**Hand-over after the customer visit: laser welding cell**

The customer is a young firm that rents welding equipment to small subcontractors. It wants a robotic laser welding cell: a six-axis arm with a fibre-laser head, a laser cabinet, and a table with two tilting chucks. The first six cells must be working in users' shops within ten months; after that it takes 60 a year. Building one, laser included, may cost €90,000.

**Work.** Fittings and housings up to 10 kg, 180 mm across and 250 mm long between the grips, with round and straight seams. Tilt runs from level to upright and changes a few times a day.

**Arm.** 10 kg in all at an ISO 9409-1-50-4-M6 flange. Wrist reach 1,400 mm from the middle of the foot. 120°/s on the three main axes, 300°/s at the wrist. It must swing 160° either way for service, with the fibre unplugged. It must return to a taught seam within 0.1 mm.

**Laser.** 2,000 W in a 19-inch case, 390 mm deep and 177 high, water cooled at 3 bar. The fibre has a 0.1 mm core and a QBH plug 54 mm across, and may not bend tighter than 150 mm. Spot 0.3 mm at most. The fibre must serve the whole table.

**Place.** Table within 1,900 × 900 mm of floor, cabinet within 700 × 600 mm. The cell may weigh 1,000 kg. Concrete floor, with M16 anchors for the arm. Supply 400 V from 16 A sockets, 12 kW in all. Expect spatter, fume and grinding dust.

**Safety.** Opening the cabin's door or pressing any stop must cut the beam, even after one fault.

The customer provides cabin, robot controller, chiller and gases.

**Our means.** Machine shop, sheet-metal and welding shop, assembly hall; foundries, gear cutters, moulders, printers and platers within a day's drive.

## Design

**1. What loads the arm**

The worst case is the arm stretched level. With estimated masses, axis 2 must hold (39 kg × 0.35 m + 42 × 0.71 + 18 × 1.15 + 10 × 1.67) × 9.81 ≈ 790 N m. Each kilogram at the elbow costs 0.705 × 9.81 = 6.9 N m, so the links and housings beyond axis 2 are aluminium (A356 castings, 6061). Base and frame are ductile iron.

The links are 705 and 755 mm, with the shoulder 100 mm ahead of axis 1: 1,560 mm to the wrist centre.

**2. Play belongs on the fast side**

Axes 1 and 2 each use a hollow cycloidal reducer, 36.75:1, behind a spur train of 26, 63 and 77 teeth, module 2. Total: 36.75 × 77/26 = 109:1.

Spur gears after the reducer would allow a smaller one, but axis 2 has three meshes with 0.1 mm of play each. On the wheel's 77 mm radius that is 13 arcmin, or 6 mm at full reach. Ahead of the reducer it shrinks to 0.4 arcmin.

A pinion directly on the wheel would put the motor 103 mm from the joint. Half its 130 mm flange leaves 38 mm, and an 11 mm wall 27 mm: less than the radius of the cable tube's 58 mm bore. Idlers move the motors out to 223 and 341 mm.

**3. Elbow and wrist**

A parallel link could keep motor 3 at the shoulder. It cannot pass its dead centres, and adds a crank, a rod and their bearings. Axis 2 manages without it, so motor and reducer sit at the elbow.

The three wrist motors sit there too. At the wrist they would add 5 kg × 0.76 m × 9.81 = 37 N m to axis 2 and take cables through axis 4. Instead, belts, two concentric shafts and mitre gears drive axes 5 and 6. The price is that axes 4 to 6 are coupled, which the controller must correct.

| Axis | Needed, N m | Rated / peak, N m | Speed |
|---|---|---|---|
| 1 | 885 gives full speed in 0.4 s (about 120 kg m²) | 885 / 1,900 | 150°/s |
| 2 | 790 | 870 / 1,900 | 150°/s |
| 3 | (18 × 0.45 + 10 × 0.96) × 9.81 = 174 | 390 / 1,000 | 150°/s |
| 4 | 32 | 55 / 160 | 360°/s |
| 5 | 10 × 0.205 × 9.81 = 20, plus 12 from the fibre | 39 / 98 | 360°/s |
| 6 | about 14 | 21 / 44 | 450°/s |

The needs of axes 4 to 6 include an estimated pull of the fibre. The main reducers are rated 980 N m.

**4. A stop for a full turn of axis 1**

The lug under the turntable and its two polyurethane blocks fill 63° of the circle. Against a fixed tooth the swing would end before ±148°. The lug therefore drags a loose ring, whose arm moves in a notch of the base, and a block first bears at 182°. An overrun squeezes a block by 24 mm, ending at 35 kN: 35 × 24 / 2 = 420 J.

**5. The fibre goes over the arm**

Inside the arm it fails twice: the 54 mm plug does not pass the 52 mm liner, and a 150 mm bend does not fit between hub faces 148 mm apart.

So the fibre, with hoses and camera lead round it, rises through a swivelling aluminium boom on the cabinet and crosses to the head. Fixed bends have a radius of 175 mm. A wheel hanging in a loop beside the laser keeps the span taut. It rises 450 mm and pays out 900 mm; the table's farthest corner needs an estimated 845 mm. Boom, socket and bracket are slit, so the fibre goes in from the side.

**6. Head**

Lenses of f 75 and f 175 give a spot of 0.1 × 175/75 = 0.23 mm. A window in a drawer protects them, an air knife sweeps spatter aside, and argon arrives through a tube of 8 mm bore. Dowels return the optics to the same place after service.

**7. Table and chucks**

The top is a 20 mm plate (198 kg) on a welded frame of 60 mm square tube. A 40 mm plate would bring the cell from 800 to 998 kg, with nothing in hand.

The spindles lie 106 mm above the top. Each has a worm gearbox, 40:1, and a servo. Tilting by servo would need two more drives for a few changes a day. Clamp levers in arc slots serve the cost target better, with fixed stops at 0° and 90°. But between the stops, with both levers loose, they would leave the chuck, its drive and a 10 kg part to the operator's hands, and it could drop on fingers: (16 kg × 0.10 m + 10 × 0.40) × 9.81 = 55 N m.

Each cradle therefore drags on two brakes that no lever opens. In a second arc slot of each quadrant, a screw with disc springs squeezes the plate between two brass rings with 750 N. At an estimated friction of 0.2, the four rings hold 4 × 750 × 0.2 × 0.125 m = 75 N m. Lifting a part then takes 75 + 55 = 130 N m, too much for hands on the chuck. A loose bar of C45 steel, 16 mm thick and 700 mm long (not in the model yet), goes into a hole in the cradle's top edge and needs about 160 N at 0.8 m from the axis. That bends it with about 235 N/mm² at the cradle's edge, where mild steel would yield. It also keeps the hands away, and comes out before welding.

**8. Cabinet**

Laser and switchgear side by side would need over 900 mm. The laser therefore stands on a shelf above the switchgear. The cabinet's four water couplings are outside the rear wall, and the shelf is welded tight to that wall, so a leak does not drip on the switchgear.

A safety relay with two-channel inputs opens the contactor, the laser's interlock and the robot's stop circuit. It resets only if the contactor's mirror contact shows that it opened.

**9. How 60 a year are made**

- **Sand castings:** base, frame, gear covers, lower arm, elbow, forearm, wrist. Patterns are quicker and cheaper to make than dies. They ask for 1° draft, 3 mm stock on machined faces and cored-out heavy places.
- **Gears:** 16MnCr5, hobbed and case hardened, with ground bores.
- **Head body, brackets, cradles:** milled 6061. Shafts and cable tubes are turned.
- **Cabinet:** DC01 sheet, laser cut, folded and welded. **Table:** S235, sawn, cut and welded.
- **Bought:** reducers, servos with brakes (the chucks' without), bearings, seals, belts, mitre gears, chucks, optics, laser, switchgear.

**10. Cables**

- The motor harness runs through hollow reducers of axes 1 to 3; nothing electric passes inside the arm beyond axis 4.
- Clips on posts hold it on both sides of each of these joints. On axis 1 about 1.03 m is free: 180° / 1.03 m = 175°/m. Axis 2 twists it most: 105° / 0.49 m = 214°/m, against 360°/m for the cable chosen.
- Two water hoses, air, argon and the camera's lead travel with the fibre.

**11. Assembly and service**

1. Shrink the wheels onto loose reducer input shafts, so no pressing force passes a reducer's bearings.
2. Fit idlers, motors and covers to the frame. Lay in the stop ring and screw the frame to the base.
3. Fit the lower arm, then the upper arm with forearm and wrist already built.
4. Draw in the harness, close the clips with each axis in mid-range, fill oil and grease, close the covers.
5. Build the head on the flange.
6. Weld the table, set the chucks on its dowels and shim them into line. Set the tilt brakes, with thread lock, by a spring balance on the bar: at 0.8 m, an empty cradle must leave level at (75 + 16) / 0.8 = 114 N. Check this at each service, as the rings wear.
7. Weld, paint and fit out the cabinet; lead in the fibre, then hang the doors and plug the fibre in.

For service, the elbow lid exposes the wrist's motors and their belts, the window pulls out in its drawer, and covered buttons at the base free single brakes.

**12. Check against the brief**

| Target | Verdict |
|---|---|
| €90,000 | Not costed. Served by sand castings, one gear design for axes 1 and 2, and hand tilt |
| First six in ten months | Not shown, nor are 60 a year: delivery times and shop hours must be worked out; patterns and bought drives help |
| 250 mm between grips | Met for a part in one chuck: 300 mm between jaws. Held at both ends, 250 mm does not reach: the chucks must stand 50 mm closer |
| 180 mm across | Met: 212 mm swing over the table |
| 10 kg part | Spindle met: 5 N m at 50 mm off centre, of 20 rated. Tilt brakes met by calculation: 55 N m, of 75. Levers' hold between the stops to be tested |
| Tilt level to upright | Met: 0 to 90° |
| 10 kg at flange | Met for holding on every axis but 2. That has only 9% left on estimated masses, before the fibre's pull: weigh the arm and measure the pull, or fit a larger motor |
| Reach 1,400 mm | Met: 1,560 mm |
| 120 and 300°/s | Met: 150, and 360 or more |
| ±160° | Met: ±180°, with fibre, hoses and camera lead unplugged and the boom lifted out |
| Return within 0.1 mm | Open: play alone can give 0.64 mm (see below); to be tested |
| 2,000 W, spot 0.3 mm | Met by calculation: 2,000 W, 0.23 mm |
| Flange, laser case, M16 anchors | Sizes met: ISO face, a shelf that takes the 19-inch case, three 18.5 mm holes in the base. Anchor pull to be worked out: an overrun of axis 2 tips the base with 60 kN × 0.148 m = 8.9 kN m |
| Cooling at 3 bar; spatter, fume and dust | To be tested, after two changes: at 2 l/min the head's hoses, about 12 m of 4 mm bore, lose some 3.2 bar and must be wider; the cabinet's open vents need dust filters |
| Fibre bend 150 mm | Fixed bends met: 175 mm. Moving bends to be tested; estimated 159 mm at the sharpest permitted angle |
| Whole table served | To be tested: 900 mm against 845 estimated |
| Table floor space | Met: 1,685 × 776 mm with connector |
| Cabinet floor space | Met: 582 × 516 mm with handle and couplings |
| 1,000 kg | Met by estimate: 800 kg; to be weighed |
| 16 A, 12 kW | Laser met: 6 kW, 9 A. That leaves 6 kW for the controller, which must limit servos rated 8.7 kW together; to be tested |
| Beam cut after one fault | To be tested with contactor and interlock failed in turn |

Weak spots still open:

- Reducer and spur play together are 1.4 arcmin, 0.64 mm at full reach when the load reverses. Seams must be approached from one side; if that does not bring 0.1 mm, the reducers must have less play.
- The fibre does not cover the arm's whole envelope, and the stretched forearm can hit the boom. Zones, set in the controller before the arm first runs, must prevent both; the customer has yet to confirm that its controller offers them. They must keep the head within the 900 mm that the store pays out, and the forearm off the boom.

design.py (build123d, millimetres) builds the pieces and their assembly, and ends with product, the parts list, where each made piece names the folder of its shop programs. Its other words: bodies: what moves as one, the first standing still; joins: how the copies of a body hold; joints: a tree, each at 0 in the pose drawn; stops: copies that meet at the end of a range; couples: gears, screws, belts and cables; followers: pushed along until they touch; cables: drawn only; order: each copy with the way it comes from, and how far; show: about six seconds of the product at work; stands: false if it is held, hung or bolted down; mounted: what a wall, door or bench holds; pushed: stays until it is moved on; yearly: how many are made in a year; spec: the ratings, loads, sizes and flows of such a product; drives: what moves each axis; tools: tool points with their payload; tolerances: datums, sizes and fits that matter, by piece. Part 1 of 7:

FILE: design.py
"""Robotic laser welding cell: a six-axis arm with a fibre-laser head, the laser cabinet, and a table with two tilting chucks.

Castings of the arm lie on their side: x to the rear, y up, z along the level axes. The forearm, its shafts and the head have
x to the right, y up and z forward. A gear train has z along its shafts, and z = 0 in the joint of case and cover.
"""
import math
from functools import cache

from build123d import *


# ---------------------------------------------------------------- axes
SHOULDER = (-100, 615)  # axis 2: ahead of axis 1, above the floor
LOWER_ARM, FOREARM, WRIST_TO_FLANGE = 705, 755, 85
LEAN = 10  # of the lower arm; the forearm is level

# ---------------------------------------------------------------- shop sizes
STOCK, DRAFT = 3, 1  # on the machined faces of castings; degrees
TIGHT, SNUG, PLAY, WIDE_PLAY = 0.02, 0.01, 0.04, 0.15  # interference of large and of small bearings; clearance of small and of large pilots
SHRUNK, BONDED = 0.04, 0.03  # interference of a large wheel that is warmed to 150 degrees and slipped on; gap in a hub for retaining compound
SLIDING = 0.02  # clearance of a bearing's ring that floats or is bonded
SHEET_BREAK, PLATE_BREAK, CAST_BREAK = 0.3, 0.5, 1  # cut edges that a hand meets are broken at 45 degrees
FLAT, FLAT_LENGTH = 1, 7  # on a shaft, under a set screw
PIPE = 9.728  # G1/8
PITCH = {3: 0.5, 4: 0.7, 5: 0.8, 6: 1, 8: 1.25, PIPE: 0.907, 10: 1.5, 12: 1.75, 14: 1.5, 16: 2, 20: 1.5, 22: 1.5}
KEYWAYS = {6: (3.5, 2.8), 8: (4, 3.3)}  # DIN 6885, by the key's width: depth in the shaft and in the hub
NUT, WASHER = {4: (7, 3.2), 5: (8, 4.7), 6: (10, 5.2), 16: (24, 8), 20: (26, 5), 22: (27, 5)}, {6: (6.4, 12, 1.6), 10: (10.5, 20, 2), 12: (13, 24, 2.5)}
CLEARANCE = {3: 3.4, 4: 4.5, 5: 5.5, 6: 6.6, 8: 9, 10: 11, 12: 13.5}
HEAD = {3: (5.5, 2.5), 4: (7, 3), 5: (8.5, 4), 6: (10, 5), 8: (13, 6), 10: (16, 8), 12: (18, 10)}  # cap screws: across the head, key
COUNTERBORE = {3: 6.5, 4: 7.5, 5: 9.5, 6: 11, 8: 14.5, 10: 17.5}
CUT, KEEP, CENTRE = Mode.SUBTRACT, Mode.INTERSECT, [(0, 0)]


def polar(r, angle, about=(0, 0)):
    return about[0] + r * math.cos(math.radians(angle)), about[1] + r * math.sin(math.radians(angle))


def ring(d, count, start=0, about=(0, 0)):
    return [polar(d / 2, start + 360 * k / count, about) for k in range(count)]


def grid(xs, ys):
    return [(x, y) for x in xs for y in ys]


def both(size):
    return -size, size


# ---------------------------------------------------------------- drives of axes 1 and 2
# A cycloidal reducer turns each joint. Spur gears lead from the motor to its input, so only 1/37 of their play reaches the joint: 0.4 arcmin at most.
MAIN_REDUCER, MAIN_RATIO = (250, 199, 176, 71, 18), 36.75  # flange, body, output, bore, thickness of flange
MODULE, WHEEL, IDLER, PINION, BACKLASH = 2, 77, 63, 26, 0.05  # teeth; how much thinner each is cut
TRAIN_1, TRAIN_2 = (97, 123), (221, 257, 248)  # directions from each gear to the next
OUTPUT_FACE, BODY_END, COVER_PILOT, MOTOR_FACE = -64, -46, 22, 150
MAIN_SCREWS, JOINT_SCREWS, JOINT_DOWEL = ring(233, 12, 15), ring(132, 9), [polar(66, 20)]
JOINT_PIN = (8, 20, 11)  # size, length, pressed length: it is pressed into the link and slides into the reducer, whose bearing so takes no pressing force
JOINT_PIN_HOLE, JOINT_PIN_ROOM = JOINT_PIN[0] - TIGHT, JOINT_PIN[0] + PLAY  # reamed in the link and in the reducer's output
GEAR_WIDTH, HUB_START, WHEEL_SEAT, INPUT_BEARING, INPUT_FLOAT = 16, 74, 90, 108, 0.5
TEETH = (HUB_START + GEAR_WIDTH, HUB_START + 2 * GEAR_WIDTH)
AXLE, AXLE_SPAN, AXLE_SEAT, IDLER_SPACER = (16, 25), (-12, 119), 110, 4  # its end in the cover and its shank; seat: the face that it stands on in the frame
MAIN_TUBE, SEAL_SEAT, SEAL_BOSS = 58, 122, (104, 138)  # bore of the tube that takes the harness through the reducer
# Bearings: bore, outside, width, and where the rings meet. Seals and needle bearings: bore, outside, width
B6817, B6813 = (85, 110, 13, 95), (65, 85, 10, 73)
B6204, B6205, B6804, B6800, B6900 = (20, 47, 14, 28.6), (25, 52, 15, 33.6), (20, 32, 7, 23.8), (10, 19, 5, 12.9), (10, 22, 6, 13.8)
MAIN_SEAL, ELBOW_SEAL, MOTOR_SEAL, NEEDLES = (65, 85, 10), (55, 68, 8), (30, 47, 7), (10, 14, 12)
OIL_PLUG, OIL_HOLE_1 = (14, 8), (90, 255)  # DIN 906, drawn without its taper
# Servo motors: frame, length of body, pilot, screw circle, screw, flange, shaft, length of shaft
MOTOR_130, MOTOR_100 = (130, 190, 110, 145, 8, 14, 22, 58), (100, 150, 95, 115, 8, 10, 19, 35)
MOTOR_60, MOTOR_80 = (60, 118, 50, 70, 5, 7, 14, 30), (80, 95, 70, 90, 5, 9, 14, 28)
IN_OIL, MOTOR_COLLAR, MOTOR_KEY = (MOTOR_130, MOTOR_100), 5, (6, 6, 25, 15)  # these have a seal on a collar, and a key to DIN 6885: width, height, length, middle from the shaft's end
SHAFT_ENDS = {MOTOR_130: (8, 19, 32, 3), MOTOR_100: (6, 16, 26, 2)}  # a screw and washer draw the pinion against the collar: centre thread to DIN 332 D, its depth; washer across, thick


def train_teeth(directions):
    return [WHEEL] + [IDLER] * (len(directions) - 1) + [PINION]


def centres(directions):
    """The joint, the idlers and the motor of a train."""
    points, counts = [(0, 0)], train_teeth(directions)
    for driven, driver, angle in zip(counts, counts[1:], directions):
        points.append(polar(MODULE * (driven + driver) / 2, angle, points[-1]))
    return points


def motor_screws(motor, about=(0, 0)):
    return ring(motor[3], 4, 45, about)


# ---------------------------------------------------------------- base
BASE_RADIUS, BASE_DECK, BASE_SOLE, BASE_TOP, BASE_REAR, BASE_WALL = 335, 130, 48, 208, 500, 9
BASE_CONE, BASE_FLANGE, REAR_SOLE = (540, 410), 22, (*both(BASE_RADIUS + 1), -30, BASE_REAR - 4, 12)
RECESS, RECESS_FLOOR, PILOT_BOSS, RING_SEAT = 344, 179, (206, 191), 182  # under the turntable; the boss and the stop ring's seat are machined
# Stop of axis 1: a lug under the turntable, with a polyurethane block on each side, drags the ring's arm to either end of a notch.
# An overrun at full speed, reach and load (420 J) squeezes a block by 24 mm, with 35 kN at the end.
STOP_BLOCK, STOP_TRACK, BLOCK_ANGLE, BLOCK_SCREW = (60, 40, 30), 145, 20, (18, 18)  # length, width, height; radius; from the lug's middle; screw from the block's middle, and its grip
STOP_RING, RING_PLAY, STOP_ARM, STOP_LUG = (208, 240, 24), 1, (24, 193), (128, 165)  # bore, outside, ground thickness; end play between machined faces; flare and reach of its arm; from and to
STOP_SWING = BLOCK_ANGLE + STOP_ARM[0] + 2  # so a block begins to bear at 182 degrees
FOOT_BLOCK, REAR_LUG, REAR_BOX = (190, 328, 228, 378, 168), (255, 326, 440, 492, 150), (185, 196)
BOX_SOLE = (*both(REAR_BOX[0]), 100, BASE_REAR - 2, 16)
ANCHORS, ANCHOR_HOLE = [(-280, 410), (280, 410), (0, -296)], 18.5  # M16
ANCHOR_BOSS, ANCHOR_WEB = 64, (56, 4)  # a web ties each rear boss to the lug behind it, and feeds it in the mould: width, underside
HATCH, HATCH_AT, HATCH_SHEET = (300, 140), 108, 3  # connector plate
HATCH_SCREWS, HATCH_THREAD = grid((-140, 0, 140), both(60)), 11
SOCKETS, SOCKET, SOCKET_SCREWS = [(-98, 0), (-46, 0)], (35, 65), grid(both(16), both(41.5))  # panel housing of size 10 B
BOARD, BOARD_AT, BOARD_THICKNESS, STANDOFF = (120, 56), (55, 18), 1.6, 8
BOARD_SCREWS, BUTTONS = grid((-55, 0, 55), both(23)), [(x, 17) for x in range(-40, 41, 16)]
BOARD_INLET, BRAKE_PLUGS = (-54, -5), [(x, -15) for x, _ in BUTTONS]
BUTTON_HOLE, BUTTON_COVER, COVER_KNOBS = 9, (-48, 48, -8, 24), grid(both(28), [2])  # the buttons end inside their holes, under a cover that comes off by hand
MEASURING_AT, MEASURING_SCREWS, MEASURING_DEPTH = (55, -30), grid(both(48), [0]), 42
SIGNAL_SOCKET, RESOLVER_PLUGS = 16, grid(range(-45, 26, 14), [0])

# ---------------------------------------------------------------- frame
SEAM_1, SEAM_2 = 240, -125  # joint faces of the two gear cases
DECK, DRUM, DRUM_FLAT, RIM, FRAME_WALL = 374, [((0, 0), 225), ((0, 140), 195)], -198, 24, 11
_, *IDLERS_1, MOTOR_1 = centres(TRAIN_1)
_, *IDLERS_2, MOTOR_2 = centres(TRAIN_2)
CASE = [((0, 0), 205), ((-115, -159), 101), ((-172, -255), 42), ((-127, -245), 53)]
BULGE, BULGE_END, BULGE_SCREWS, CABLE_OPENING = 108, 162, ring(198, 6), 178
MOTOR_BOSS, MOTOR_BOSS_END = 152, -85
LIFTING_BOSS = (34, (-40, DECK + 2), 236)  # across, place, end
FILLER_SEAT = DECK - 2  # the drafted deck at the oil filler of axis 1
EYE, EYE_RADIUS, EYE_HOLE, EYE_SIDES = (80, 215), 38, 36, (-43, -75)
COVER_PLATE, COVER_BOSS, DRUM_COVER = 26, 48, [(centre, r - 2) for centre, r in DRUM]
DRUM_SCREWS = [polar(213, a) for a in (0, 180, 210, 240, 330)] + grid((0, 70), [-186]) + [polar(183, a, DRUM[1][0]) for a in (20, 55, 90, 125, 160)]
DRUM_DOWELS = [polar(213, a) for a in (195, 345)]
CASE_SCREWS = [polar(191, a) for a in range(-45, 181, 37)] + [polar(87, 185, CASE[1][0]), polar(28, 215, CASE[2][0]), polar(40, 290, CASE[3][0]), (-8, -224)]
CASE_DOWELS = [polar(191, 47), polar(87, 160, CASE[1][0])]
# Stops of axes 2 and 3: a polyurethane sleeve on a pin. Its wall gives 12 mm in an overrun at full speed, reach and load: 360 J and 60 kN on axis 2, 65 J and 11 kN on axis 3.
SHOULDER_STOP, ELBOW_STOP, BUFFER_HEIGHT = (30, 44, 66, 68), (20, 34, 56, 46), 26  # pin, its depth, sleeve, boss
ELBOW_PIN_HOLE = ELBOW_STOP[0] - SHRUNK  # reamed tight for a bought pin
RING_COLLAR = (STOP_RING[1] - 4, RING_SEAT + STOP_RING[2] + RING_PLAY - SEAM_1)  # under the turntable; it keeps the stop ring down: across, end
SHOULDER_BUFFER, BUFFER_SEAT = polar(148, 280), -56
LEAD_HOLES, LEAD_HOLE = [(-45, 420), (5, 420)], 20  # leads of motors 2 and 1

# ---------------------------------------------------------------- lower arm
ARM_PARTING, ARM_WALL = -250, 8
ARM_ROWS = [(0, -94, 94, -328, -191), (150, -96, 116, -328, -191), (230, -92, 116, -322, -190), (560, -66, 66, -297, -183), (LOWER_ARM, -62, 62, -292, -183)]  # along, front, rear, outer, inner
LOW_HUB, HIGH_HUB = (208, -333, -185, 160), (178, -297, -177, 132)  # across, outer face, inner face, opening
HUB_FLANGE, HUB_PILOT = 22, 4
LOW_CAP_SCREWS, HIGH_CAP_SCREWS = ring(176, 4, 45), ring(150, 4, 45)
CAP_BOSS = (14, 16)  # the rims under the caps are as thin as the wall, with a boss for each screw: across, long
ARM_PAD, ELBOW_BUFFER = (520, [(60, 80, 17), (76, 78, 17), (92, 24, 12)]), polar(138, 275, (0, LOWER_ARM))  # the pad: along the arm; height, size and offset of its sections
PAD_HOLLOW = [(50, 66, 17), (72, 62, 17), (84, 20, 13)]  # it leaves the pad as thin as the wall
ARM_LUGS = [(133, 137, 156), (60, 50, 34)]  # directions of root, back and face

# ---------------------------------------------------------------- upper arm
ELBOW_SIDE = [(-185, 118), (-185, -155), (-160, -180), (150, -172), (178, -120), (178, 104), (150, 141), (20, 138)]
ELBOW_OPENING = [(-168, 101), (-168, -146), (-152, -162), (138, -154), (160, -114), (160, 52), (10, 114)]
ELBOW_LID = [(-182, 115), (-182, -153), (-158, -177), (148, -169), (175, -119), (175, 64), (14, 131)]
ELBOW_LID_SCREWS = [(-175, 97), (-175, -20), (-175, -142), (-10, -166), (149, -150), (167, -30), (160, 61), (10, 122)]
LID_RIM, LID_BOSS = 10, (18, 18)  # the rim's thickness; across and long, for each screw
ELBOW_LEFT, ELBOW_RIGHT, ELBOW_WALL, ELBOW_INNER, LID_DEPTH = -65, 134, 8, -46, 24
ELBOW_RING, REDUCER_FACE, CONE_END = 268, -105, -160
ELBOW_BOSS, ELBOW_BOSS_AT, BOSS_HOLLOW = (40, 22), (122, 104), (22, 10)  # across, and height above the wall
RING_RIB = (26, polar(ELBOW_RING / 2, 48))  # it runs across ring and cone
REDUCER = (222, 182, 150, 57, 18)  # cycloidal: flange, body, output, bore, thickness of flange
REDUCER_SCREWS, OUTPUT_SCREWS, OUTPUT_DOWEL, CONE_SCREWS = ring(204, 8, 22.5), ring(104, 8), [polar(52, 22.5)], ring(246, 6, 30)
CONE_DOWELS, CONE_DOWEL, CONE_PLAY, CONE_GRIP = [polar(124, a) for a in (171, 189)], (10, 24), 0.1, 12  # two dowels under the cone's lug take the stop's force
ELBOW_STAGE, ELBOW_TEETH, ELBOW_HUB, CABLE_TUBE_BORE, CABLE_TUBE_END = (70, 22), (-82, -82 + GEAR_WIDTH), 66, 48, ELBOW_INNER + STOCK + 1
ELBOW_BACKLASH = 0.09  # these teeth bind when their centres close by 0.25; the two seats and their fits take 0.13 at most
ELBOW_SEAL_AT, ELBOW_OIL_AT, ELBOW_OIL_ANGLES = -56, -75, (0, 270)  # the gear chamber is shut by a lip seal, and has a filler and a drain
MOTOR_3 = (MODULE * sum(ELBOW_STAGE) / 2, 0)
NECK, NECK_FACE, NECK_BORE, ROLL_SEAT = 194, 262, 166, 200
NECK_GAP = (1.5, 3)  # to the forearm's cast and drafted flange: at the neck's bore, and at the rim
ROLL_GEAR, ROLL_OUTPUT = (142, 112, 104, 36, 8), 243  # strain wave, size 32: flange, body, output, bore, thickness of flange
ROLL_SCREWS, TUBE_SCREWS, TUBE_DOWEL, ROLL_HUB = ring(128, 8, 22.5), ring(78, 8), [polar(39, 22.5)], 45
HUB_GEARS = {  # teeth, hub, end of the hub, shaft, set screw (the keyed pinions have none), backlash
    "Main wheel": (WHEEL, 110, TEETH[1] - HUB_START, WHEEL_SEAT, 24, BACKLASH), "Motor pinion": (PINION, 38, MOTOR_FACE - MOTOR_COLLAR - TEETH[0], MOTOR_130[6], None, BACKLASH),
    "Elbow wheel": (ELBOW_STAGE[0], 84, 24, ELBOW_HUB, 20, ELBOW_BACKLASH), "Elbow pinion": (ELBOW_STAGE[1], 38, ELBOW_INNER - MOTOR_COLLAR - ELBOW_TEETH[0], MOTOR_100[6], None, ELBOW_BACKLASH)}
WRIST_DRIVES = [(72.3, 90, 149), (100, -48, 134), (75, -90, 108)]  # belts of axes 4 to 6: distance and direction of the motor, rear face of the pulleys
MOTOR_5 = polar(*WRIST_DRIVES[1][:2])
BELT_4_AT, BELT_5_AT, BELT_6_AT = (z for *_, z in WRIST_DRIVES)
# Each of these motors has a bracket of its own, which slides along two pins to tension the belt; its two screws face the lid.
BRACKET_PLATE, BRACKET_FOOT, BRACKET_SOLE, BRACKET_EAR, BELT_TRAVEL = 10, 40, 8, 22, 3
MOTOR_SETBACK, BRACKET_SLOTS = 15, (10, 31)  # the flange behind its pulley, the slots behind the flange
LOW_BRACKET, HIGH_BRACKET, GUIDE_PIN = (-39, (-14, 10)), (-68, (-62, -38)), (6, 14, 8)  # slots and pins, above the motor's axis; size, length, pressed length
GUIDE_PIN_HOLE = GUIDE_PIN[0] - TIGHT  # reamed tight, as nothing else keeps these pins out of the belts
BRACKETS = [(*polar(distance, angle), z - MOTOR_SETBACK, *kind) for (distance, angle, z), kind in zip(WRIST_DRIVES, (LOW_BRACKET, HIGH_BRACKET, LOW_BRACKET))]
BRACKET_SCREWS = [(behind - z, y + slots) for _, y, z, slots, _ in BRACKETS for behind in BRACKET_SLOTS]
GUIDE_PINS = [(-z - BRACKET_PLATE - GUIDE_PIN[0] / 2, y + pin) for _, y, z, _, pins in BRACKETS for pin in pins]
SUPPORT, SUPPORT_FOOT, SUPPORT_SOLE, SUPPORT_SPAN = (123, 132), 92, 10, (-40, 15)  # it carries the drive tube's rear bearing, between the belts of axes 5 and 6
SUPPORT_SCREWS, SUPPORT_DOWELS = [(-114, -31), (-99, 7)], [(-99, -31), (-115, -13)]
FLOOR_PADS = [(-138, -46, -153, -8), (-153, -90, -42, 90)]  # under brackets and support, in the elbow housing
PULLEY, ROLL_PULLEYS, PULLEY_WIDTH, BELT = 38.2, (60.5, 50.9), 13, (9, 2.2)  # 5M: 24, 38 and 32 teeth; bought pulleys and belts are drawn smooth
ROLL_PULLEY_HUB, HUB_SCREW = 10, 5

# ---------------------------------------------------------------- forearm and wrist
WRIST_REAR, WRIST_RADIUS, CHEEK, FORK, FORK_DEPTH, COVER_TOP = 175, 62, 62, 47, 78, 87
TUBE_END = FOREARM - WRIST_REAR
TUBE = [(192, NECK_FACE + NECK_GAP[1]), (192, 272), (165, 310), (154, 408), (151, 411), (136, TUBE_END)]
TUBE_BORE, TUBE_MOUTH, TUBE_FLOOR = 100, 98, 14
WRIST_SCREWS, WRIST_SCREW_SEAT = grid(both(21), both(54)), 157
APEX_5, APEX_6 = 135, 125  # of the mitre gears, behind axis 5
MITRE, MITRE_FRONT, MITRE_BACK, MITRE_SCREW = (2, 20), 14, 32, 28  # module, teeth; the shaft's end, the back of the hub and its set screw, from the apex
SLEEVE, SLEEVE_SPAN, SLEEVE_SCREWS, STUB_PULLEY = 45, (33, 67), ring(55, 4, 45), 68
BEND_GEAR, BEND_SCREWS, BEND_OUTPUT_SCREWS, BEND_DOWEL = (107, 85, 56), ring(96, 8), ring(34, 8), [polar(23.5, 22.5)]  # strain wave, size 25: flange, body, output
TURN_GEAR, TURN_SCREWS, TURN_SEAT = (79, 58, 54), ring(70, 6), 50  # strain wave, size 17
TILT_RADIUS, TILT_SIDE, TILT_FLOOR = 56, 44, -34
ROLLER, ROLLER_THROW, ROLLERS = 40, 2, {APEX_5: (78, 23.6), APEX_6: (78, 24.7)}  # on eccentric hubs, they tension the belts in the cheeks
COVER_REAR = WRIST_REAR - 1  # the covers' cast ends stay clear of the forearm's face
WRIST_COVER_SCREWS = [(45, 50), (45, -50), (160, 46), (160, -46)]
FLANGE, FLANGE_THICKNESS, FLANGE_RECESS = 63, 12, 31.5  # ISO 9409-1-50-4-M6
FLANGE_HOLES, FLANGE_PIN, FLANGE_SCREWS, FLANGE_DOWEL = ring(50, 4, 45), [(0, 25)], ring(44, 8, 22.5), [(22, 0)]
ROD, DRIVE_TUBE, ROD_BEARINGS = 10, (22, 13, B6804[0]), 83  # tube: outside, bore, journals
TUBE_SEAT, TUBE_PASSAGE, HOLDER_END = B6804[0] - SLIDING, 28, WRIST_REAR + 22 - APEX_5  # the tube's rear journal; its way into the forearm; the front bearings' holder, from the apex
GREASE_PLUG = (6, 6)
CHAMBER_FLOOR = APEX_6 - MITRE_BACK - 1  # the cored floor behind the hub of the rod's mitre gear

# ---------------------------------------------------------------- harness
# A rubber-lined clip on a post holds it on each side of axes 1 to 3, and a liner keeps it off the edges of each cable tube.
# From clip to clip its cables are untied and free to turn. The clips are closed with each axis in the middle of its range, where the harness lies untwisted.
BASE_CLIP, ARM_CLIP, CLIP_BAND, CLIP_POST = 32, 19, (15, 2), (10, 14)  # bores; width and thickness; thread and spot face
POST_HEIGHTS = {"Clip post": 40, "Frame clip post": 100, "Arm clip post": 80, "Elbow clip post": 160}
CLIP_POSTS = [("Clip post", 1), ("Frame clip post", 1), ("Arm clip post", 1), ("Clip post", 2), ("Elbow clip post", 1)]  # from the base to the elbow
# Tall posts set the clips far apart, and axes 1 and 3 each have a loose loop, so that each axis's turn spreads over a long run.
BASE_LOOP, ELBOW_LOOP, LOOP_SWEEP = (270, 80, 80), (310, 50, 60), 220  # direction and radius in which it leaves the axis, and its own radius; degrees
LINER_WALL, LINER_ENDS = 3, (28, 4)  # how far it stands out at the reducer's output and at the seal


def clip_centre(bore):
    """Beside and above the seat of its screw."""
    return bore / 2 + 9, bore / 2 + CLIP_BAND[1] + 0.5


# ---------------------------------------------------------------- welding head
HEAD_WIDTH, BEAM, RAIL_Z, RAIL_SPAN = 72, 135, (82, 90), (-152, 541)
BODY_SPAN, BODY_FRONT, POCKETS, POCKET_DEPTH = (-160, 5), 170, (-50, -82, -132), 7
POCKET_SCREWS, CORNER_SCREWS = grid(both(30), POCKETS[:2]), grid(both(30), [-26])  # they blank the threads for a wire feeder and a lamp
SIDE_COVER, SIDE_COVER_AT, SIDE_COVER_SCREWS = (30, 36, 10), (BEAM + 8, -44), grid([0], both(12))  # on the left; it shuts the hole through which the lenses are purged
RAIL_SCREWS, BODY_SCREWS, HOLDER_SCREWS = grid(both(28), both(35)), grid(both(27), (-75, -140)), grid(both(24), [533])
RAIL_DOWELS, BODY_DOWELS, HEAD_DOWEL = grid([0], both(38.5)), grid([0], (-55, -145)), (6, 14, 8)  # the optics come off the rail, and go back to the same place: size, length, pressed length
HOLDER, FIBRE_BUSH, CLAMP_SCREWS = (68, 16), 24, grid(both(18), [533])
FIBRE, BUNDLE, HOSE_HOLES = 8, 20, grid(both(29), [420]) + grid(both(21), [285])  # four hoses and the camera's lead lie round the fibre in a thin braided wrap, which is not drawn
WATER_HOSE, AIR_HOSE, GAS_HOSE = (6, 4), (8, 6), (4, 2.5)  # outside and bore: 2 l/min of water from 3 bar; 4 bar at the air knife's slit from 6; 15 l/min of argon
LENS, FOCUS_LENS, FIBRE_END, COLLIMATING, FOCUSING = (38, 8), -92, 122, 75, 175  # focal lengths that image the 0.1 mm core as a spot of 0.23 mm
COLLIMATOR_LENS, FOCUS = FIBRE_END - COLLIMATING - LENS[1] / 2, FOCUS_LENS + LENS[1] / 2 - FOCUSING
LENS_SEAL, WINDOW_SEAL = (2, 0.3), 5.4  # thickness and squeeze; height of a lip seal in a gap of 5
COOLING_PORTS, WATER_WAY, PORT_THREAD, THUMB_SCREWS = (-18, -42), (-24, 104), 6, (-44, -70)
DRAWER, DRAWER_AT, WINDOW = (52, 14, 60), -105, (36, 2)
DRAWER_KEY, DRAWER_PLAY, DRAWER_LEAD = (-22, 6.5), 0.2, 1  # one corner is fuller, so that it goes in only with the seal upwards: where, and its radius
BARREL_NECK, SOCKET_SPIGOT, SOCKET_NECK, PLUG, SPACER_BORE = 51, 38, 45, 24, 33
BARREL_SPIGOT, BARREL_TOP, RECEIVER_TOP, PLUG_TOP = (48, 14), 120, 140, 162
RECEIVER_SCREWS, RECEIVER_GROOVE = (30, 150, 270), (SOCKET_SPIGOT - 2, BARREL_TOP - 7)  # directions; the groove that they reach into
PLUG_PORTS, PORT_END = grid(both(6), [151]), 28  # cooling water of the fibre's plug, towards the rail
HOSE_ELBOW = (12, 20)  # height and reach of its outlet
KNIFE, KNIFE_SCREWS, KNIFE_FACES = (-192, 84), grid(both(25), both(25)), (-38, 36)
AIR_OUTLET, AIR_SLIT, PLENUM = (40, 12, 18), (34, 0.3), (22, 29, 15)  # width, depth and rear wall; width and height; front, rear and depth
AIR_PORT = (BEAM - (PLENUM[0] + PLENUM[1]) / 2, -128)  # in the left side of the head's body
NOZZLE, NOZZLE_SCREW, NOZZLE_THREAD, GAS_JET = (16, 44), (5, -185), 8, 16
NOZZLE_END = (38, KNIFE_FACES[0] - NOZZLE[0] / 2, NOZZLE_SCREW[1])
GAS_TUBE, GAS_TUBE_AT = (10, 1, 70), 3  # outside, wall, length: under the air knife, it ends 20 from the focus
CAMERA, CAMERA_TILT, CAMERA_OUT, CAMERA_LEVEL, CAMERA_SCREWS, CAMERA_THREAD = (22, 44), 40, 8, KNIFE[0] + 16, (10, 22), 6
CAMERA_SEAT = CAMERA_OUT, FOCUS - CAMERA_LEVEL + (KNIFE[1] / 2 + CAMERA_OUT) / math.tan(math.radians(CAMERA_TILT)) + CAMERA[0] / 2 / math.sin(math.radians(CAMERA_TILT))  # its axis meets the beam at the focus

# ---------------------------------------------------------------- table and positioners
TABLE, TABLE_AT, TOP_PLATE, SKIRT = (1685, 750, 425), (-12.5, -1075), 20, 3
BOX_TUBE, FOOT_PLATE, LEG_BOTTOM, SKIRT_BOTTOM, CROSS_RAIL_AT = (60, 4), 20, 60, 5, 340
RAIL_LENGTH, RAIL_Y = TABLE[0] - 2 * SKIRT, TABLE[1] / 2 - SKIRT - BOX_TUBE[0] / 2
LEG_X, RAIL_LEVEL = (RAIL_LENGTH - BOX_TUBE[0]) / 2, TABLE[2] - TOP_PLATE - BOX_TUBE[0] / 2
LEG_MIDDLE, LEG_SCREW, RAIL_THREADS = (RAIL_LEVEL - BOX_TUBE[0] / 2 + LEG_BOTTOM) / 2, -100, (-600, -200, 200, 600)
SKIRT_SCREWS = grid(RAIL_THREADS, [RAIL_LEVEL]) + grid(both(LEG_X), [LEG_MIDDLE + LEG_SCREW])  # the rear skirt comes off to level the feet
CROSS_RAILS = (-LEG_X, -CROSS_RAIL_AT, CROSS_RAIL_AT, LEG_X)
TOP_SCREWS = grid((-690, -230, 230, 690), both(RAIL_Y))
TOP_THREAD, TABLE_SOCKET, TIE_ROD_BAR, TIE_ROD_THREAD, SPINDLE_THREAD = 14, (0, 200), 12, 15, 21
CHUCK_MIDDLE, PIVOT_SPAN, PIVOT_HEIGHT = 50.5, 842, 27
QUADRANT, QUADRANT_FRONT, QUADRANT_PLATE, QUADRANT_GAP, SLOT_RADIUS = 172, 38, 15, 170, 153
TIE_ROD, CRADLE, SPINDLE_HEIGHT = (-150, -18), (24, 213), 77
FOOT, FOOT_AT, FOOT_BOLTS = (145, 40, 30, 12, 8), -35, grid((-42, 0, 42), [29])
FOOT_SCREWS, FOOT_DOWELS = grid((-42, 0, 42), [18]), grid(both(62), [18])
SOLE_DOWELS, SOLE_DOWEL = grid(both(62), [29]), (6, 20)  # they locate each positioner's front foot on the table
SHIM = (32, 2)  # a pack under each foot bolt, made up to between 0.5 and 4 until a test bar in both chucks runs true within 0.05
PIVOT_PIN, LEVEL_PIN, LEVEL_PIN_AT, SLOT_START = (12, 30), (8, 28), (CRADLE[0] / 2 + 4, 140), 88  # the level cradle lies against a pin in each quadrant
# Two brakes drag on each cradle, and hold it while its levers are open: 75 N m. It is tilted with a loose bar.
TILT_BRAKE, BRAKE_RING, TILT_BAR = (125, 8, 33), (9, 18, 2), (16.5, 80)  # radius, screw, its reach below the outer ring; bore, outside, thickness; the bar's hole in the cradle's top edge: across, depth
ANCHOR_LUG = (60, 11)  # the table's feet are bolted down, so that taught seams stay where they are: from the stem, hole
GEARBOX_SPAN, GEARBOX_RIB, HOUSING_END, BOX_HALF, BOX_TOP, PLINTH = (12, 92), (56, 76), 126, 60, 138, (66, 2, 27)
WORM, WORM_FLANGE, BOX_SCREWS = (52, -40), 178, grid(both(45), (SPINDLE_HEIGHT - 45, SPINDLE_HEIGHT + 45))
SPINDLE, SPINDLE_KEY = (0, SPINDLE_HEIGHT), (8, 7, 40, 56)
CHUCK, CHUCK_BACK, CHUCK_RECESS, CHUCK_SCREWS = (100, 84), 161, 72, ring(84, 3, 30)  # K11-100
CABLE_HOLES = [(CHUCK_MIDDLE + side * (PIVOT_SPAN / 2 - 75), 125) for side in (-1, 1)]

# ---------------------------------------------------------------- cabinet
CABINET, CABINET_AT, SHEET, FLOOR_SHEET = (580, 480, 830), (-1090, 30, 60), 1.5, 3
SLOPE, DOOR_DEPTH, DOOR_GAP = (60, 710), 18, 3  # how far the panel leans back, and where it starts
DOOR_PIVOT, DOOR_SPAN = (CABINET[0] / 2 - 11, 9), (9, 702)
PANEL_BUTTONS, STOP_BUTTON, PANEL_HOLE = (-28, 23, 74), 147, 22.5
LAMP, FIBRE_EXIT, HANDLE = (230, 402), (230, 104), (36, 350)
# The fibre's plug, 54 over its ports, passes a window in the roof; the fibre is then moved forward into the hole for the boom's socket, and a plate shuts the window from below.
ENTRY_WINDOW, ENTRY_AT, ENTRY_PLATE, ENTRY_STUDS = 64, (FIBRE_EXIT[0], FIBRE_EXIT[1] + 58), (96, 74), grid(both(40), both(27))
PIVOT_EYE, PIVOT_TIP, KEEPER_SCREWS = (15, 26, 8), (6, 7), grid((-5, 37), [52])  # across, length, thread; across, length
CASTORS, CASTOR_SCREWS, CASTOR_WHEEL = grid(both(232), (45, 435)), grid(both(29), both(29)), (-18, -36)
SIDE_GRIP = (73, 412)
SHELF_HOLES = grid([-252], (120, 300))
SHELF, LASER, LASER_FRONT, LASER_SCREWS = 350, (440, 390, 177), 86, grid(both(190), (126, 390))
WATER_AT, HEAD_WATER_AT, COUPLING = grid((100, 150), [410]), grid((100, 150), [480]), (18, 26)  # the couplings of chiller and head stand out through the rear wall, so no water joint lies inside
DIN_RAIL, EARTH_AT = ((-240, 224), 230), (-170, 90)  # on the rear wall: its ends and its height
MAINS_AT, SIGNALS_AT, GASES_AT, GUARD_AT, HOSES_AT = GLANDS = [(-220, 90), (60, 90), (185, 90), (0, 90), (125, 556)]
REAR_WALL_SCREWS = grid((DIN_RAIL[0][0] + 10, DIN_RAIL[0][1] - 10), [DIN_RAIL[1]])
LOCK, CAM, CAM_AT = -31, (18, 4), 30  # below the handle's middle; width and thickness of the tongue; behind the door's face
SHELL_LINE = [(CABINET[0] / 2, 0), (CABINET[0] / 2, CABINET[1]), (-CABINET[0] / 2, CABINET[1]), (-CABINET[0] / 2, 0)]  # the outer lines of the folded sheets
ROOF_LINE = [CABINET[1:], (SLOPE[0], CABINET[2]), (0, SLOPE[1]), (DOOR_DEPTH + 2, SLOPE[1])]
SHELF_LINE = [(side * (CABINET[0] / 2 - SHEET), z) for side, z in ((1, SHELF - 25), (1, SHELF), (-1, SHELF), (-1, SHELF - 25))]
DOOR_LINE = [(0, DOOR_DEPTH), (0, 0), ((CABINET[0] - DOOR_GAP) / 2, 0), ((CABINET[0] - DOOR_GAP) / 2, DOOR_DEPTH)]

# ---------------------------------------------------------------- fibre boom and store
# The bundle slides through a boom, which swivels in the cabinet's roof and trails after the head. It is held only by the head's clamp and by a clip on the rear wall.
FIBRE_BEND = 175  # radius of every bend of the bundle, as the fibre needs it
BOOM_TUBE, MAST, JIB = (28, 2.5), 1022, 500  # outside and wall, straight height, reach: the arch is a tube round the bundle
BOOM_BORE, FIBRE_SLIT, SLIT_VEE = BOOM_TUBE[0] - 2 * BOOM_TUBE[1], 10, 7.4  # the fibre's plug passes no bore, so boom, socket and bracket are slit; the point of the vee that breaks the boom's edges
BOOM_SLEEVE, SLEEVE_COLLAR, BUSH_TAIL = (28, 24, 320), (32, 25), (28, 22, 450)  # bend reliefs at both ends of the span: root, tip, length; across, long
BOOM_SOCKET, SOCKET_FLANGE, SOCKET_LEVEL, SOCKET_FLOOR = (40, 28.6, 74), (66, 6), 765, 3  # outside, bore, height; across, thick; under the bracket; the boom stands on it
BOOM_HOLE, BOOM_SCREWS, BOOM_BRACKET = BOOM_SOCKET[0] + 0.4, grid(both(27), [0]), (36, 24, 25)  # the bracket reaches so far to the left of and behind the boom; its lip
SCREW_SLEEVE = 6  # brass sleeves in the socket's flange take the screws' preload
PANEL_ANGLE, BRACKET_TOP = math.atan2(CABINET[2] - SLOPE[1], SLOPE[0]), SOCKET_LEVEL + FLOOR_SHEET
BRACKET_FOLD = ((BRACKET_TOP - SLOPE[1]) / math.tan(PANEL_ANGLE) + SHEET / math.sin(PANEL_ANGLE), BRACKET_TOP)
BRACKET_LINE = [(FIBRE_EXIT[1] + BOOM_BRACKET[1], BRACKET_TOP), BRACKET_FOLD, polar(-BOOM_BRACKET[2], math.degrees(PANEL_ANGLE), BRACKET_FOLD)]
# Beside the laser a wheel hangs in a loop of the bundle. Its weight keeps the span taut, and it rises in the slot of a wall as the arm draws length out.
STORE_WHEEL, STORE_HUB, STORE_PIN, PIN_GROOVE = (355, 26, 320, 4), (30, 31), (10, 38, 18, 4), (8, 35)  # outside, width, inside of the rim, web; across, long; size, length, head across and high; across, from the head
STORE_AT, STORE_TRAVEL, STORE_PLAY = (246, FIBRE_EXIT[1] + FIBRE_BEND, 190), 450, 0.3  # the wheel is drawn at the foot of its slot, with the store full
STORE_WALL, STORE_TONGUE, STORE_OPENING = 227, (100, 665), (268, 86, 473)  # its left face; width and top; the shelf is open to the right, front and rear
TOP_BEND, FIBRE_CLIP_ANGLE = (STORE_AT[0] - FIBRE_BEND, STORE_AT[2] + STORE_TRAVEL), 30  # along the rear wall, from the laser over into the loop: its centre
FIBRE_CLIP_SCREW = polar(FIBRE_BEND + clip_centre(BUNDLE)[0], FIBRE_CLIP_ANGLE, TOP_BEND)

# ---------------------------------------------------------------- planes
FORWARD = Plane((0, 0, 0), x_dir=(0, 0, 1), z_dir=(-1, 0, 0))  # in a casting of the arm: along the forearm
ACROSS = Plane((0, 0, 0), x_dir=(0, 0, -1), z_dir=(1, 0, 0))
UPWARD = Plane((0, 0, 0), x_dir=(0, 0, 1), z_dir=(0, 1, 0))
GEARS_1, GEARS_2 = UPWARD.offset(SEAM_1), Plane((*SHOULDER, SEAM_2))  # in the frame
ON_SHOULDER = Plane((*SHOULDER, 0))
ON_HATCH = Plane((0, BASE_REAR, HATCH_AT), x_dir=(-1, 0, 0), z_dir=(0, 1, 0))
ALONG_BEAM = Plane((0, 0, BEAM), x_dir=(1, 0, 0), z_dir=(0, 1, 0))  # in the head
ON_CAMERA_ARM = Plane((*CAMERA_SEAT, 0), x_dir=(*polar(1, 90 - CAMERA_TILT), 0), z_dir=(*polar(1, -CAMERA_TILT), 0))
ON_NOZZLE = Plane((0, 0, GAS_JET), z_dir=(NOZZLE_END[2] - FOCUS, NOZZLE_END[1], NOZZLE_END[0] - GAS_JET))  # aimed at the focus
ON_REAR_WALL = Plane((0, CABINET[1] - SHEET, 0), x_dir=(1, 0, 0), z_dir=(0, -1, 0))
OIL_HOLES = [  # in the frame, and how deep: fillers of axes 1 and 2, drain of axis 2
    (Plane((OIL_HOLE_1[1], FILLER_SEAT, OIL_HOLE_1[0]), z_dir=(0, 1, 0)), 13), (Plane((SHOULDER[0] + CASE[0][1] + 1, SHOULDER[1], -60), z_dir=(1, 0, 0)), 13),
    (Plane((SHOULDER[0] + MOTOR_2[0], SHOULDER[1] + MOTOR_2[1] - MOTOR_BOSS / 2 + 1, -55), z_dir=(0, -1, 0)), 48)]
ELBOW_OIL_HOLES = [Plane((*polar(ELBOW_RING / 2, angle), ELBOW_OIL_AT), z_dir=(*polar(1, angle), 0)) for angle in ELBOW_OIL_ANGLES]
GREASE_HOLES = {  # under the chambers of the mitre gears, and how deep
    "Wrist housing": (Plane(((APEX_5 + APEX_6) / 2, -68, 0), z_dir=(0, -1, 0)), 46), "Tilt housing": (Plane((0, -TILT_RADIUS, 0), z_dir=(0, -1, 0)), 36)}
STOP_BLOCKS = [Plane((*polar(STOP_TRACK, 270 + angle), -COVER_PLATE), x_dir=(*polar(-angle, angle), 0), z_dir=(0, 0, -1)) for angle in both(BLOCK_ANGLE)]  # under the turntable, x towards the lug
CLIP_SEATS = {name: [Plane(place, x_dir=(*polar(1, towards), 0), z_dir=(0, 0, outward)) for place, towards, outward in seats] for name, seats in {  # x towards the harness
    "Base": [((-clip_centre(BASE_CLIP)[0], 160, 157), 180 - LOOP_SWEEP, -1)], "Frame": [((*polar(65, 280, SHOULDER), 10), 27, 1)], "Elbow housing": [((-54, -clip_centre(ARM_CLIP)[0], ELBOW_INNER), 180, 1)],
    "Lower arm": [((*polar(60, 100), LOW_HUB[2] - HUB_PILOT - HUB_FLANGE), 0, -1), ((*polar(48, 247.5, (0, LOWER_ARM)), HIGH_HUB[2] - HUB_PILOT - HUB_FLANGE), 0, -1)]}.items()}
MARK = (3, 2)  # two of these dimples line up where an axis is at zero, to set its turn counter by
ZERO_MARKS = {name: [Plane(place, z_dir=outward) for place, outward in marks] for name, marks in {
    "Base": [((0, 342, REAR_BOX[1]), (0, 0, 1))], "Turntable cover": [((0, 332.6, -9), (0, 1, 0))], "Gear cover": [((*polar(118, 315), -47.7), (0, 0, -1))],
    "Lower arm": [((*polar(LOW_HUB[0] / 2, 315), LOW_HUB[2] - 7), (1, -1, 0)), ((HIGH_HUB[0] / 2, LOWER_ARM, HIGH_HUB[2] - 7), (1, 0, 0))], "Elbow cone": [((106, 0, -150), (1, 0, -1))],
    "Elbow housing": [((6 - NECK_FACE, 0, 98), (0, 0, 1))], "Forearm tube": [((TUBE[0][0] / 2, 0, NECK_FACE + 6), (1, 0, 0))], "Wrist housing": [((0, WRIST_RADIUS, FORK + 6), (0, 1, 0))],
    "Tilt housing": [((0, TILT_RADIUS, TILT_SIDE - 5), (0, 1, 0)), ((5 - TURN_SEAT, 44, 0), (-1, 3, 0))], "Tool flange": [((0, FLANGE / 2, -10), (0, 1, 0))]}.items()}
ON_PANEL = Plane((0, SLOPE[0] / 2, (SLOPE[1] + CABINET[2]) / 2), x_dir=(1, 0, 0), z_dir=(0, SLOPE[1] - CABINET[2], SLOPE[0]))


# ================================================================ outlines
def outline(points, radius=0):
    anticlockwise = sum(a[0] * b[1] - a[1] * b[0] for a, b in zip(points, points[1:] + points[:1])) > 0
    face = Face(Wire.make_polygon(points if anticlockwise else points[::-1]))
    return face.fillet_2d(radius, face.vertices()) if radius else face


def rect(x0, x1, y0, y1, radius=0):
    return outline([(x0, y0), (x1, y0), (x1, y1), (x0, y1)], radius)


def square(width, height, radius=0, about=(0, 0)):
    return rect(about[0] - width / 2, about[0] + width / 2, about[1] - height / 2, about[1] + height / 2, radius)


def disc(d, about=(0, 0)):
    return Face(Wire.make_circle(d / 2, Plane((*about, 0))))


def hull(circles, grow=0):
    """A band drawn tight round circles (centre, radius) that are listed anticlockwise; one with a negative radius presses on its back."""
    circles = [(centre, r + grow) for centre, r in circles]
    pairs = list(zip(circles, circles[1:] + circles[:1]))
    normals = [math.degrees(math.atan2(b[1] - a[1], b[0] - a[0]) - math.acos((ra - rb) / math.dist(a, b))) for (a, ra), (b, rb) in pairs]
    edges = []
    for k, ((a, ra), (b, rb)) in enumerate(pairs):
        sweep = (normals[k] - normals[k - 1]) % 360 - 360 * (ra < 0)
        edges.append(Edge.make_three_point_arc(*(polar(ra, normals[k - 1] + sweep * t, a) for t in (0, 0.5, 1))))
        edges.append(Edge.make_line(polar(ra, normals[k], a), polar(rb, normals[k], b)))
    return Face(Wire(edges))


def moved_in(points, by, closed=True):
    """A polygon or polyline, moved to its left."""
    lines = [Vector(b) - Vector(a) for a, b in zip(points, points[1:] + points[:1] if closed else points[1:])]
    left = [Vector(-line.Y, line.X).normalized() for line in lines]
    pairs = zip(left[-1:] + left, left) if closed else zip(left[:1] + left, left + left[-1:])
    return [tuple(Vector(p) + (a + b) * (by / (1 + a.dot(b))))[:2] for p, (a, b) in zip(points, pairs)]


def folded(points, thickness):
    """The section of a bent sheet, to the left of a line that turns left; the inner radius is one thickness."""
    inner = moved_in(points, thickness, closed=False)
    face = outline(points + inner[::-1])
    for corners, radius in ((inner, thickness), (points, 2 * thickness)):
        face = face.fillet_2d(radius, [v for v in face.vertices() if any(math.dist((v.X, v.Y), p) < 1e-4 for p in corners[1:-1])])
    return face

def involute(module, count, backlash=BACKLASH):
    """Spur teeth of 20 degrees, the first of them on the x axis."""
    pitch, angle = module * count / 2, math.radians(20)
    base, tip, root = pitch * math.cos(angle), pitch + module, pitch - 1.25 * module
    roll = lambda r: math.tan(a := math.acos(min(1, base / r))) - a
    half = lambda r: math.degrees((math.pi * module / 2 - backlash) / (2 * pitch) + roll(pitch) - roll(r))
    start, edges = max(base, root), []
    flank = [start, (start + tip) / 2, tip]
    for k in range(count):
        middle, following = 360 * k / count, 360 * (k + 1) / count
        edges.append(Edge.make_three_point_arc(*(polar(r, middle - half(r)) for r in flank)))
        edges.append(Edge.make_three_point_arc(*(polar(tip, middle + side * half(tip)) for side in (-1, 0, 1))))
        edges.append(Edge.make_three_point_arc(*(polar(r, middle + half(r)) for r in flank[::-1])))
        gap = (middle + half(start), (middle + following) / 2, following - half(start))
        edges.append(Edge.make_three_point_arc(*(polar(root, a) for a in gap)))
        edges += [Edge.make_line(polar(root, a), polar(start, a)) for a in gap[::2] if root < start]
    return Face(Wire(edges))


def steps(start, *shoulders):
    """A stepped profile as (diameter, z): each shoulder is a diameter and where it ends."""
    points = []
    for d, end in shoulders:
        points += [(d, start), (d, end)]
        start = end
    return points


def bent(place, radius, angle, towards=0):
    """Where a line along the z of a place comes to, after a bend towards that direction from its x. A negative angle goes backwards."""
    return place * Rot(0, 0, towards) * Pos(radius, 0) * Rot(0, angle, 0) * Pos(-radius, 0) * Rot(0, 0, -towards)


# ================================================================ features, which act on the part that is being built
def pad(face, z0, z1, on=Plane.XY, taper=0, mode=Mode.ADD):
    """Extrudes an outline from z0 to z1; with a taper it narrows towards z1."""
    face = on.offset(z0) * face
    extrude(face if z1 > z0 else -face, abs(z1 - z0), taper=taper, mode=mode)


def drawn(face, z0, parting, z1, on=Plane.XY, taper=DRAFT):
    """An outline with draft both ways from the parting."""
    for end in (z0, z1):
        pad(face, parting, end, on, taper)


def rods(d, z0, z1, at=CENTRE, on=Plane.XY, mode=Mode.ADD):
    with BuildSketch(on.offset(z0)) as sketch:
        with Locations(*at):
            Circle(d / 2)
    extrude(sketch.sketch, z1 - z0, dir=on.z_dir, mode=mode)


def holes(d, z0, z1, at=CENTRE, on=Plane.XY):
    rods(d, z0, z1, at, on, CUT)


def spun(profile, at=CENTRE, on=Plane.XY, mode=Mode.ADD):
    """Revolves a profile of (diameter, z) about each point; one that does not return is closed along the axis."""
    points = [(d / 2, z) for d, z in profile]
    if points[0] != points[-1]:
        points += [(0, z) for r, z in (points[-1], points[0]) if r]
    face = Plane.XZ * outline([p for p, q in zip(points, points[1:] + points[:1]) if p != q])
    shape = Solid.revolve(face, 360, Axis.Z)
    add([on.location * Pos(*p) * shape for p in at], mode=mode)


def turned(outside, inside=(), edge=0.5):
    """A round piece from its outer and inner profiles, both with z rising. The corners that face its ends are chamfered."""
    def chamfered(profile, sign):
        points = []
        for k, (d, z) in enumerate(profile):
            way = 1 if k == 0 or k < len(profile) - 1 and profile[k - 1][1] == z else -1
            straight, beyond = profile[k + way][0] == d, profile[:k] if way > 0 else profile[k + 1:]
            square_corner = straight and (not beyond or profile[k - way][1] == z)
            if d and edge and square_corner and all(sign * (d - other) > 3 * edge for other, _ in beyond):
                points += [(d - 2 * sign * edge, z), (d, z + way * edge)][::way]
            else:
                points.append((d, z))
        return points
    outer = chamfered(list(outside), 1)
    spun(outer + chamfered(list(inside), -1)[::-1] + outer[:1] if inside else outer)


def seat(d, mouth, floor, at=CENTRE, on=Plane.XY, lead=0.8, above=0):
    """A bore with a lead-in; above: how far the lead-in goes on through stock or a cast face."""
    way = 1 if floor > mouth else -1
    spun([(d + 2 * lead, mouth - way * above)] * bool(above) + [(d + 2 * lead, mouth), (d, mouth + way * lead), (d, floor)], at, on, CUT)


def tap_drill(size):
    return round((size - PITCH[size]) * 20) / 20


def tapped(size, mouth, end, at=CENTRE, on=Plane.XY):
    """Blind threads from mouth to end, drilled two pitches further."""
    spun(steps(mouth, (size, end), (tap_drill(size), end + math.copysign(2 * PITCH[size], end - mouth))), at, on, CUT)


def counterbored(size, mouth, head, end, at=CENTRE, on=Plane.XY):
    spun(steps(mouth, (COUNTERBORE[size], head), (CLEARANCE[size], end)), at, on, CUT)


def flat_for_screw(d, z, length=FLAT_LENGTH):
    pad(rect(d / 2 - FLAT, d, -d, d), z - length / 2, z + length / 2, mode=CUT)


def zero_marks(name):
    for on in ZERO_MARKS[name]:
        holes(MARK[0], 3, -MARK[1], on=on)


def grease_hole(name):
    on, depth = GREASE_HOLES[name]
    size, length = GREASE_PLUG
    spun(steps(1, (size, -length - 3), (size - PITCH[size], -depth)), on=on, mode=CUT)


def clip_boss(name):
    """Leaves metal under a harness clip's post."""
    for on in CLIP_SEATS[name]:
        pad(disc(2 * CLIP_POST[1]), -12, STOCK, on, 4, CUT)


def clip_seats(name):
    for on in CLIP_SEATS[name]:
        holes(CLIP_POST[1], 0, STOCK + 1, on=on)
        tapped(6, 0, -CLIP_POST[0] - 2, on=on)


def skim(face, z, way, on=Plane.XY):
    """Takes the stock off a cast face."""
    pad(face, z, z + way * 3 * STOCK, on, mode=CUT)


def deburred(blank, thickness):
    """A cut sheet with the edges of both its faces broken."""
    normals = {}
    with BuildPart() as part:
        add(blank)
        for face in part.faces():
            for edge in face.edges():
                normals.setdefault(edge, []).append(face.normal_at(edge @ 0.5))
        chamfer([edge for edge, sides in normals.items() if abs(sides[0].dot(sides[-1])) < 0.1 and abs(edge.length - thickness) > 0.01], SHEET_BREAK)
    return part.part


# ================================================================ base
@cache
def base_skin():
    with BuildPart() as part:
        spun([(2 * BASE_RADIUS, -STOCK), (2 * BASE_RADIUS - 14, BASE_DECK - 14), (2 * BASE_RADIUS - 38, BASE_DECK)])
        for side in (-1, 1):
            pad(outline([(side * x, y) for x, y in ((190, 62), (400, 50), (400, 400), (190, 400))]), BASE_DECK + 1, BASE_SOLE, taper=3, mode=CUT)
        spun([(BASE_CONE[0], BASE_SOLE - 5), (BASE_CONE[0] - 30, BASE_DECK), (BASE_CONE[1] + 20, BASE_TOP - 24), (BASE_CONE[1], BASE_TOP)])
        pad(rect(*REAR_SOLE), -STOCK, BASE_SOLE + 2, taper=3)
        pad(rect(*BOX_SOLE), 0, REAR_BOX[1], taper=DRAFT)
        for x0, x1, y0, y1, top in (FOOT_BLOCK, REAR_LUG):
            for side in (-1, 1):
                pad(rect(side * (x0 - 30), side * (x1 + 4), y0, y1), BASE_SOLE - 10, top, taper=6)
        pad(rect(-13, 13, -272, -190), BASE_DECK - 10, BASE_TOP - 12, taper=3)
        pad(square(HATCH[0] + 8, HATCH[1] + 8, 8), -20, 0, ON_HATCH)
    return part.part


def flank(angle, reaches, grow=0):
    """Points on the end face of a stop block whose middle lies at that angle from the y axis."""
    angle = math.radians(angle)
    return [(y * math.tan(angle) - (STOP_BLOCK[0] / 2 - grow) / math.cos(angle), y) for y in reaches]


def symmetric(half):
    return outline(half + [(-x, y) for x, y in half[::-1]])


def stop_notch(grow=0):
    """The room in which the stop ring's arm swings."""
    end = [tuple(Vector(point).rotate(Axis.Z, -STOP_SWING))[:2] for point in flank(STOP_ARM[0], (100, 600), grow)]
    return (symmetric(end) & (disc(2 * (STOP_ARM[1] + 4 + grow)) - disc(RECESS - 20))).face()
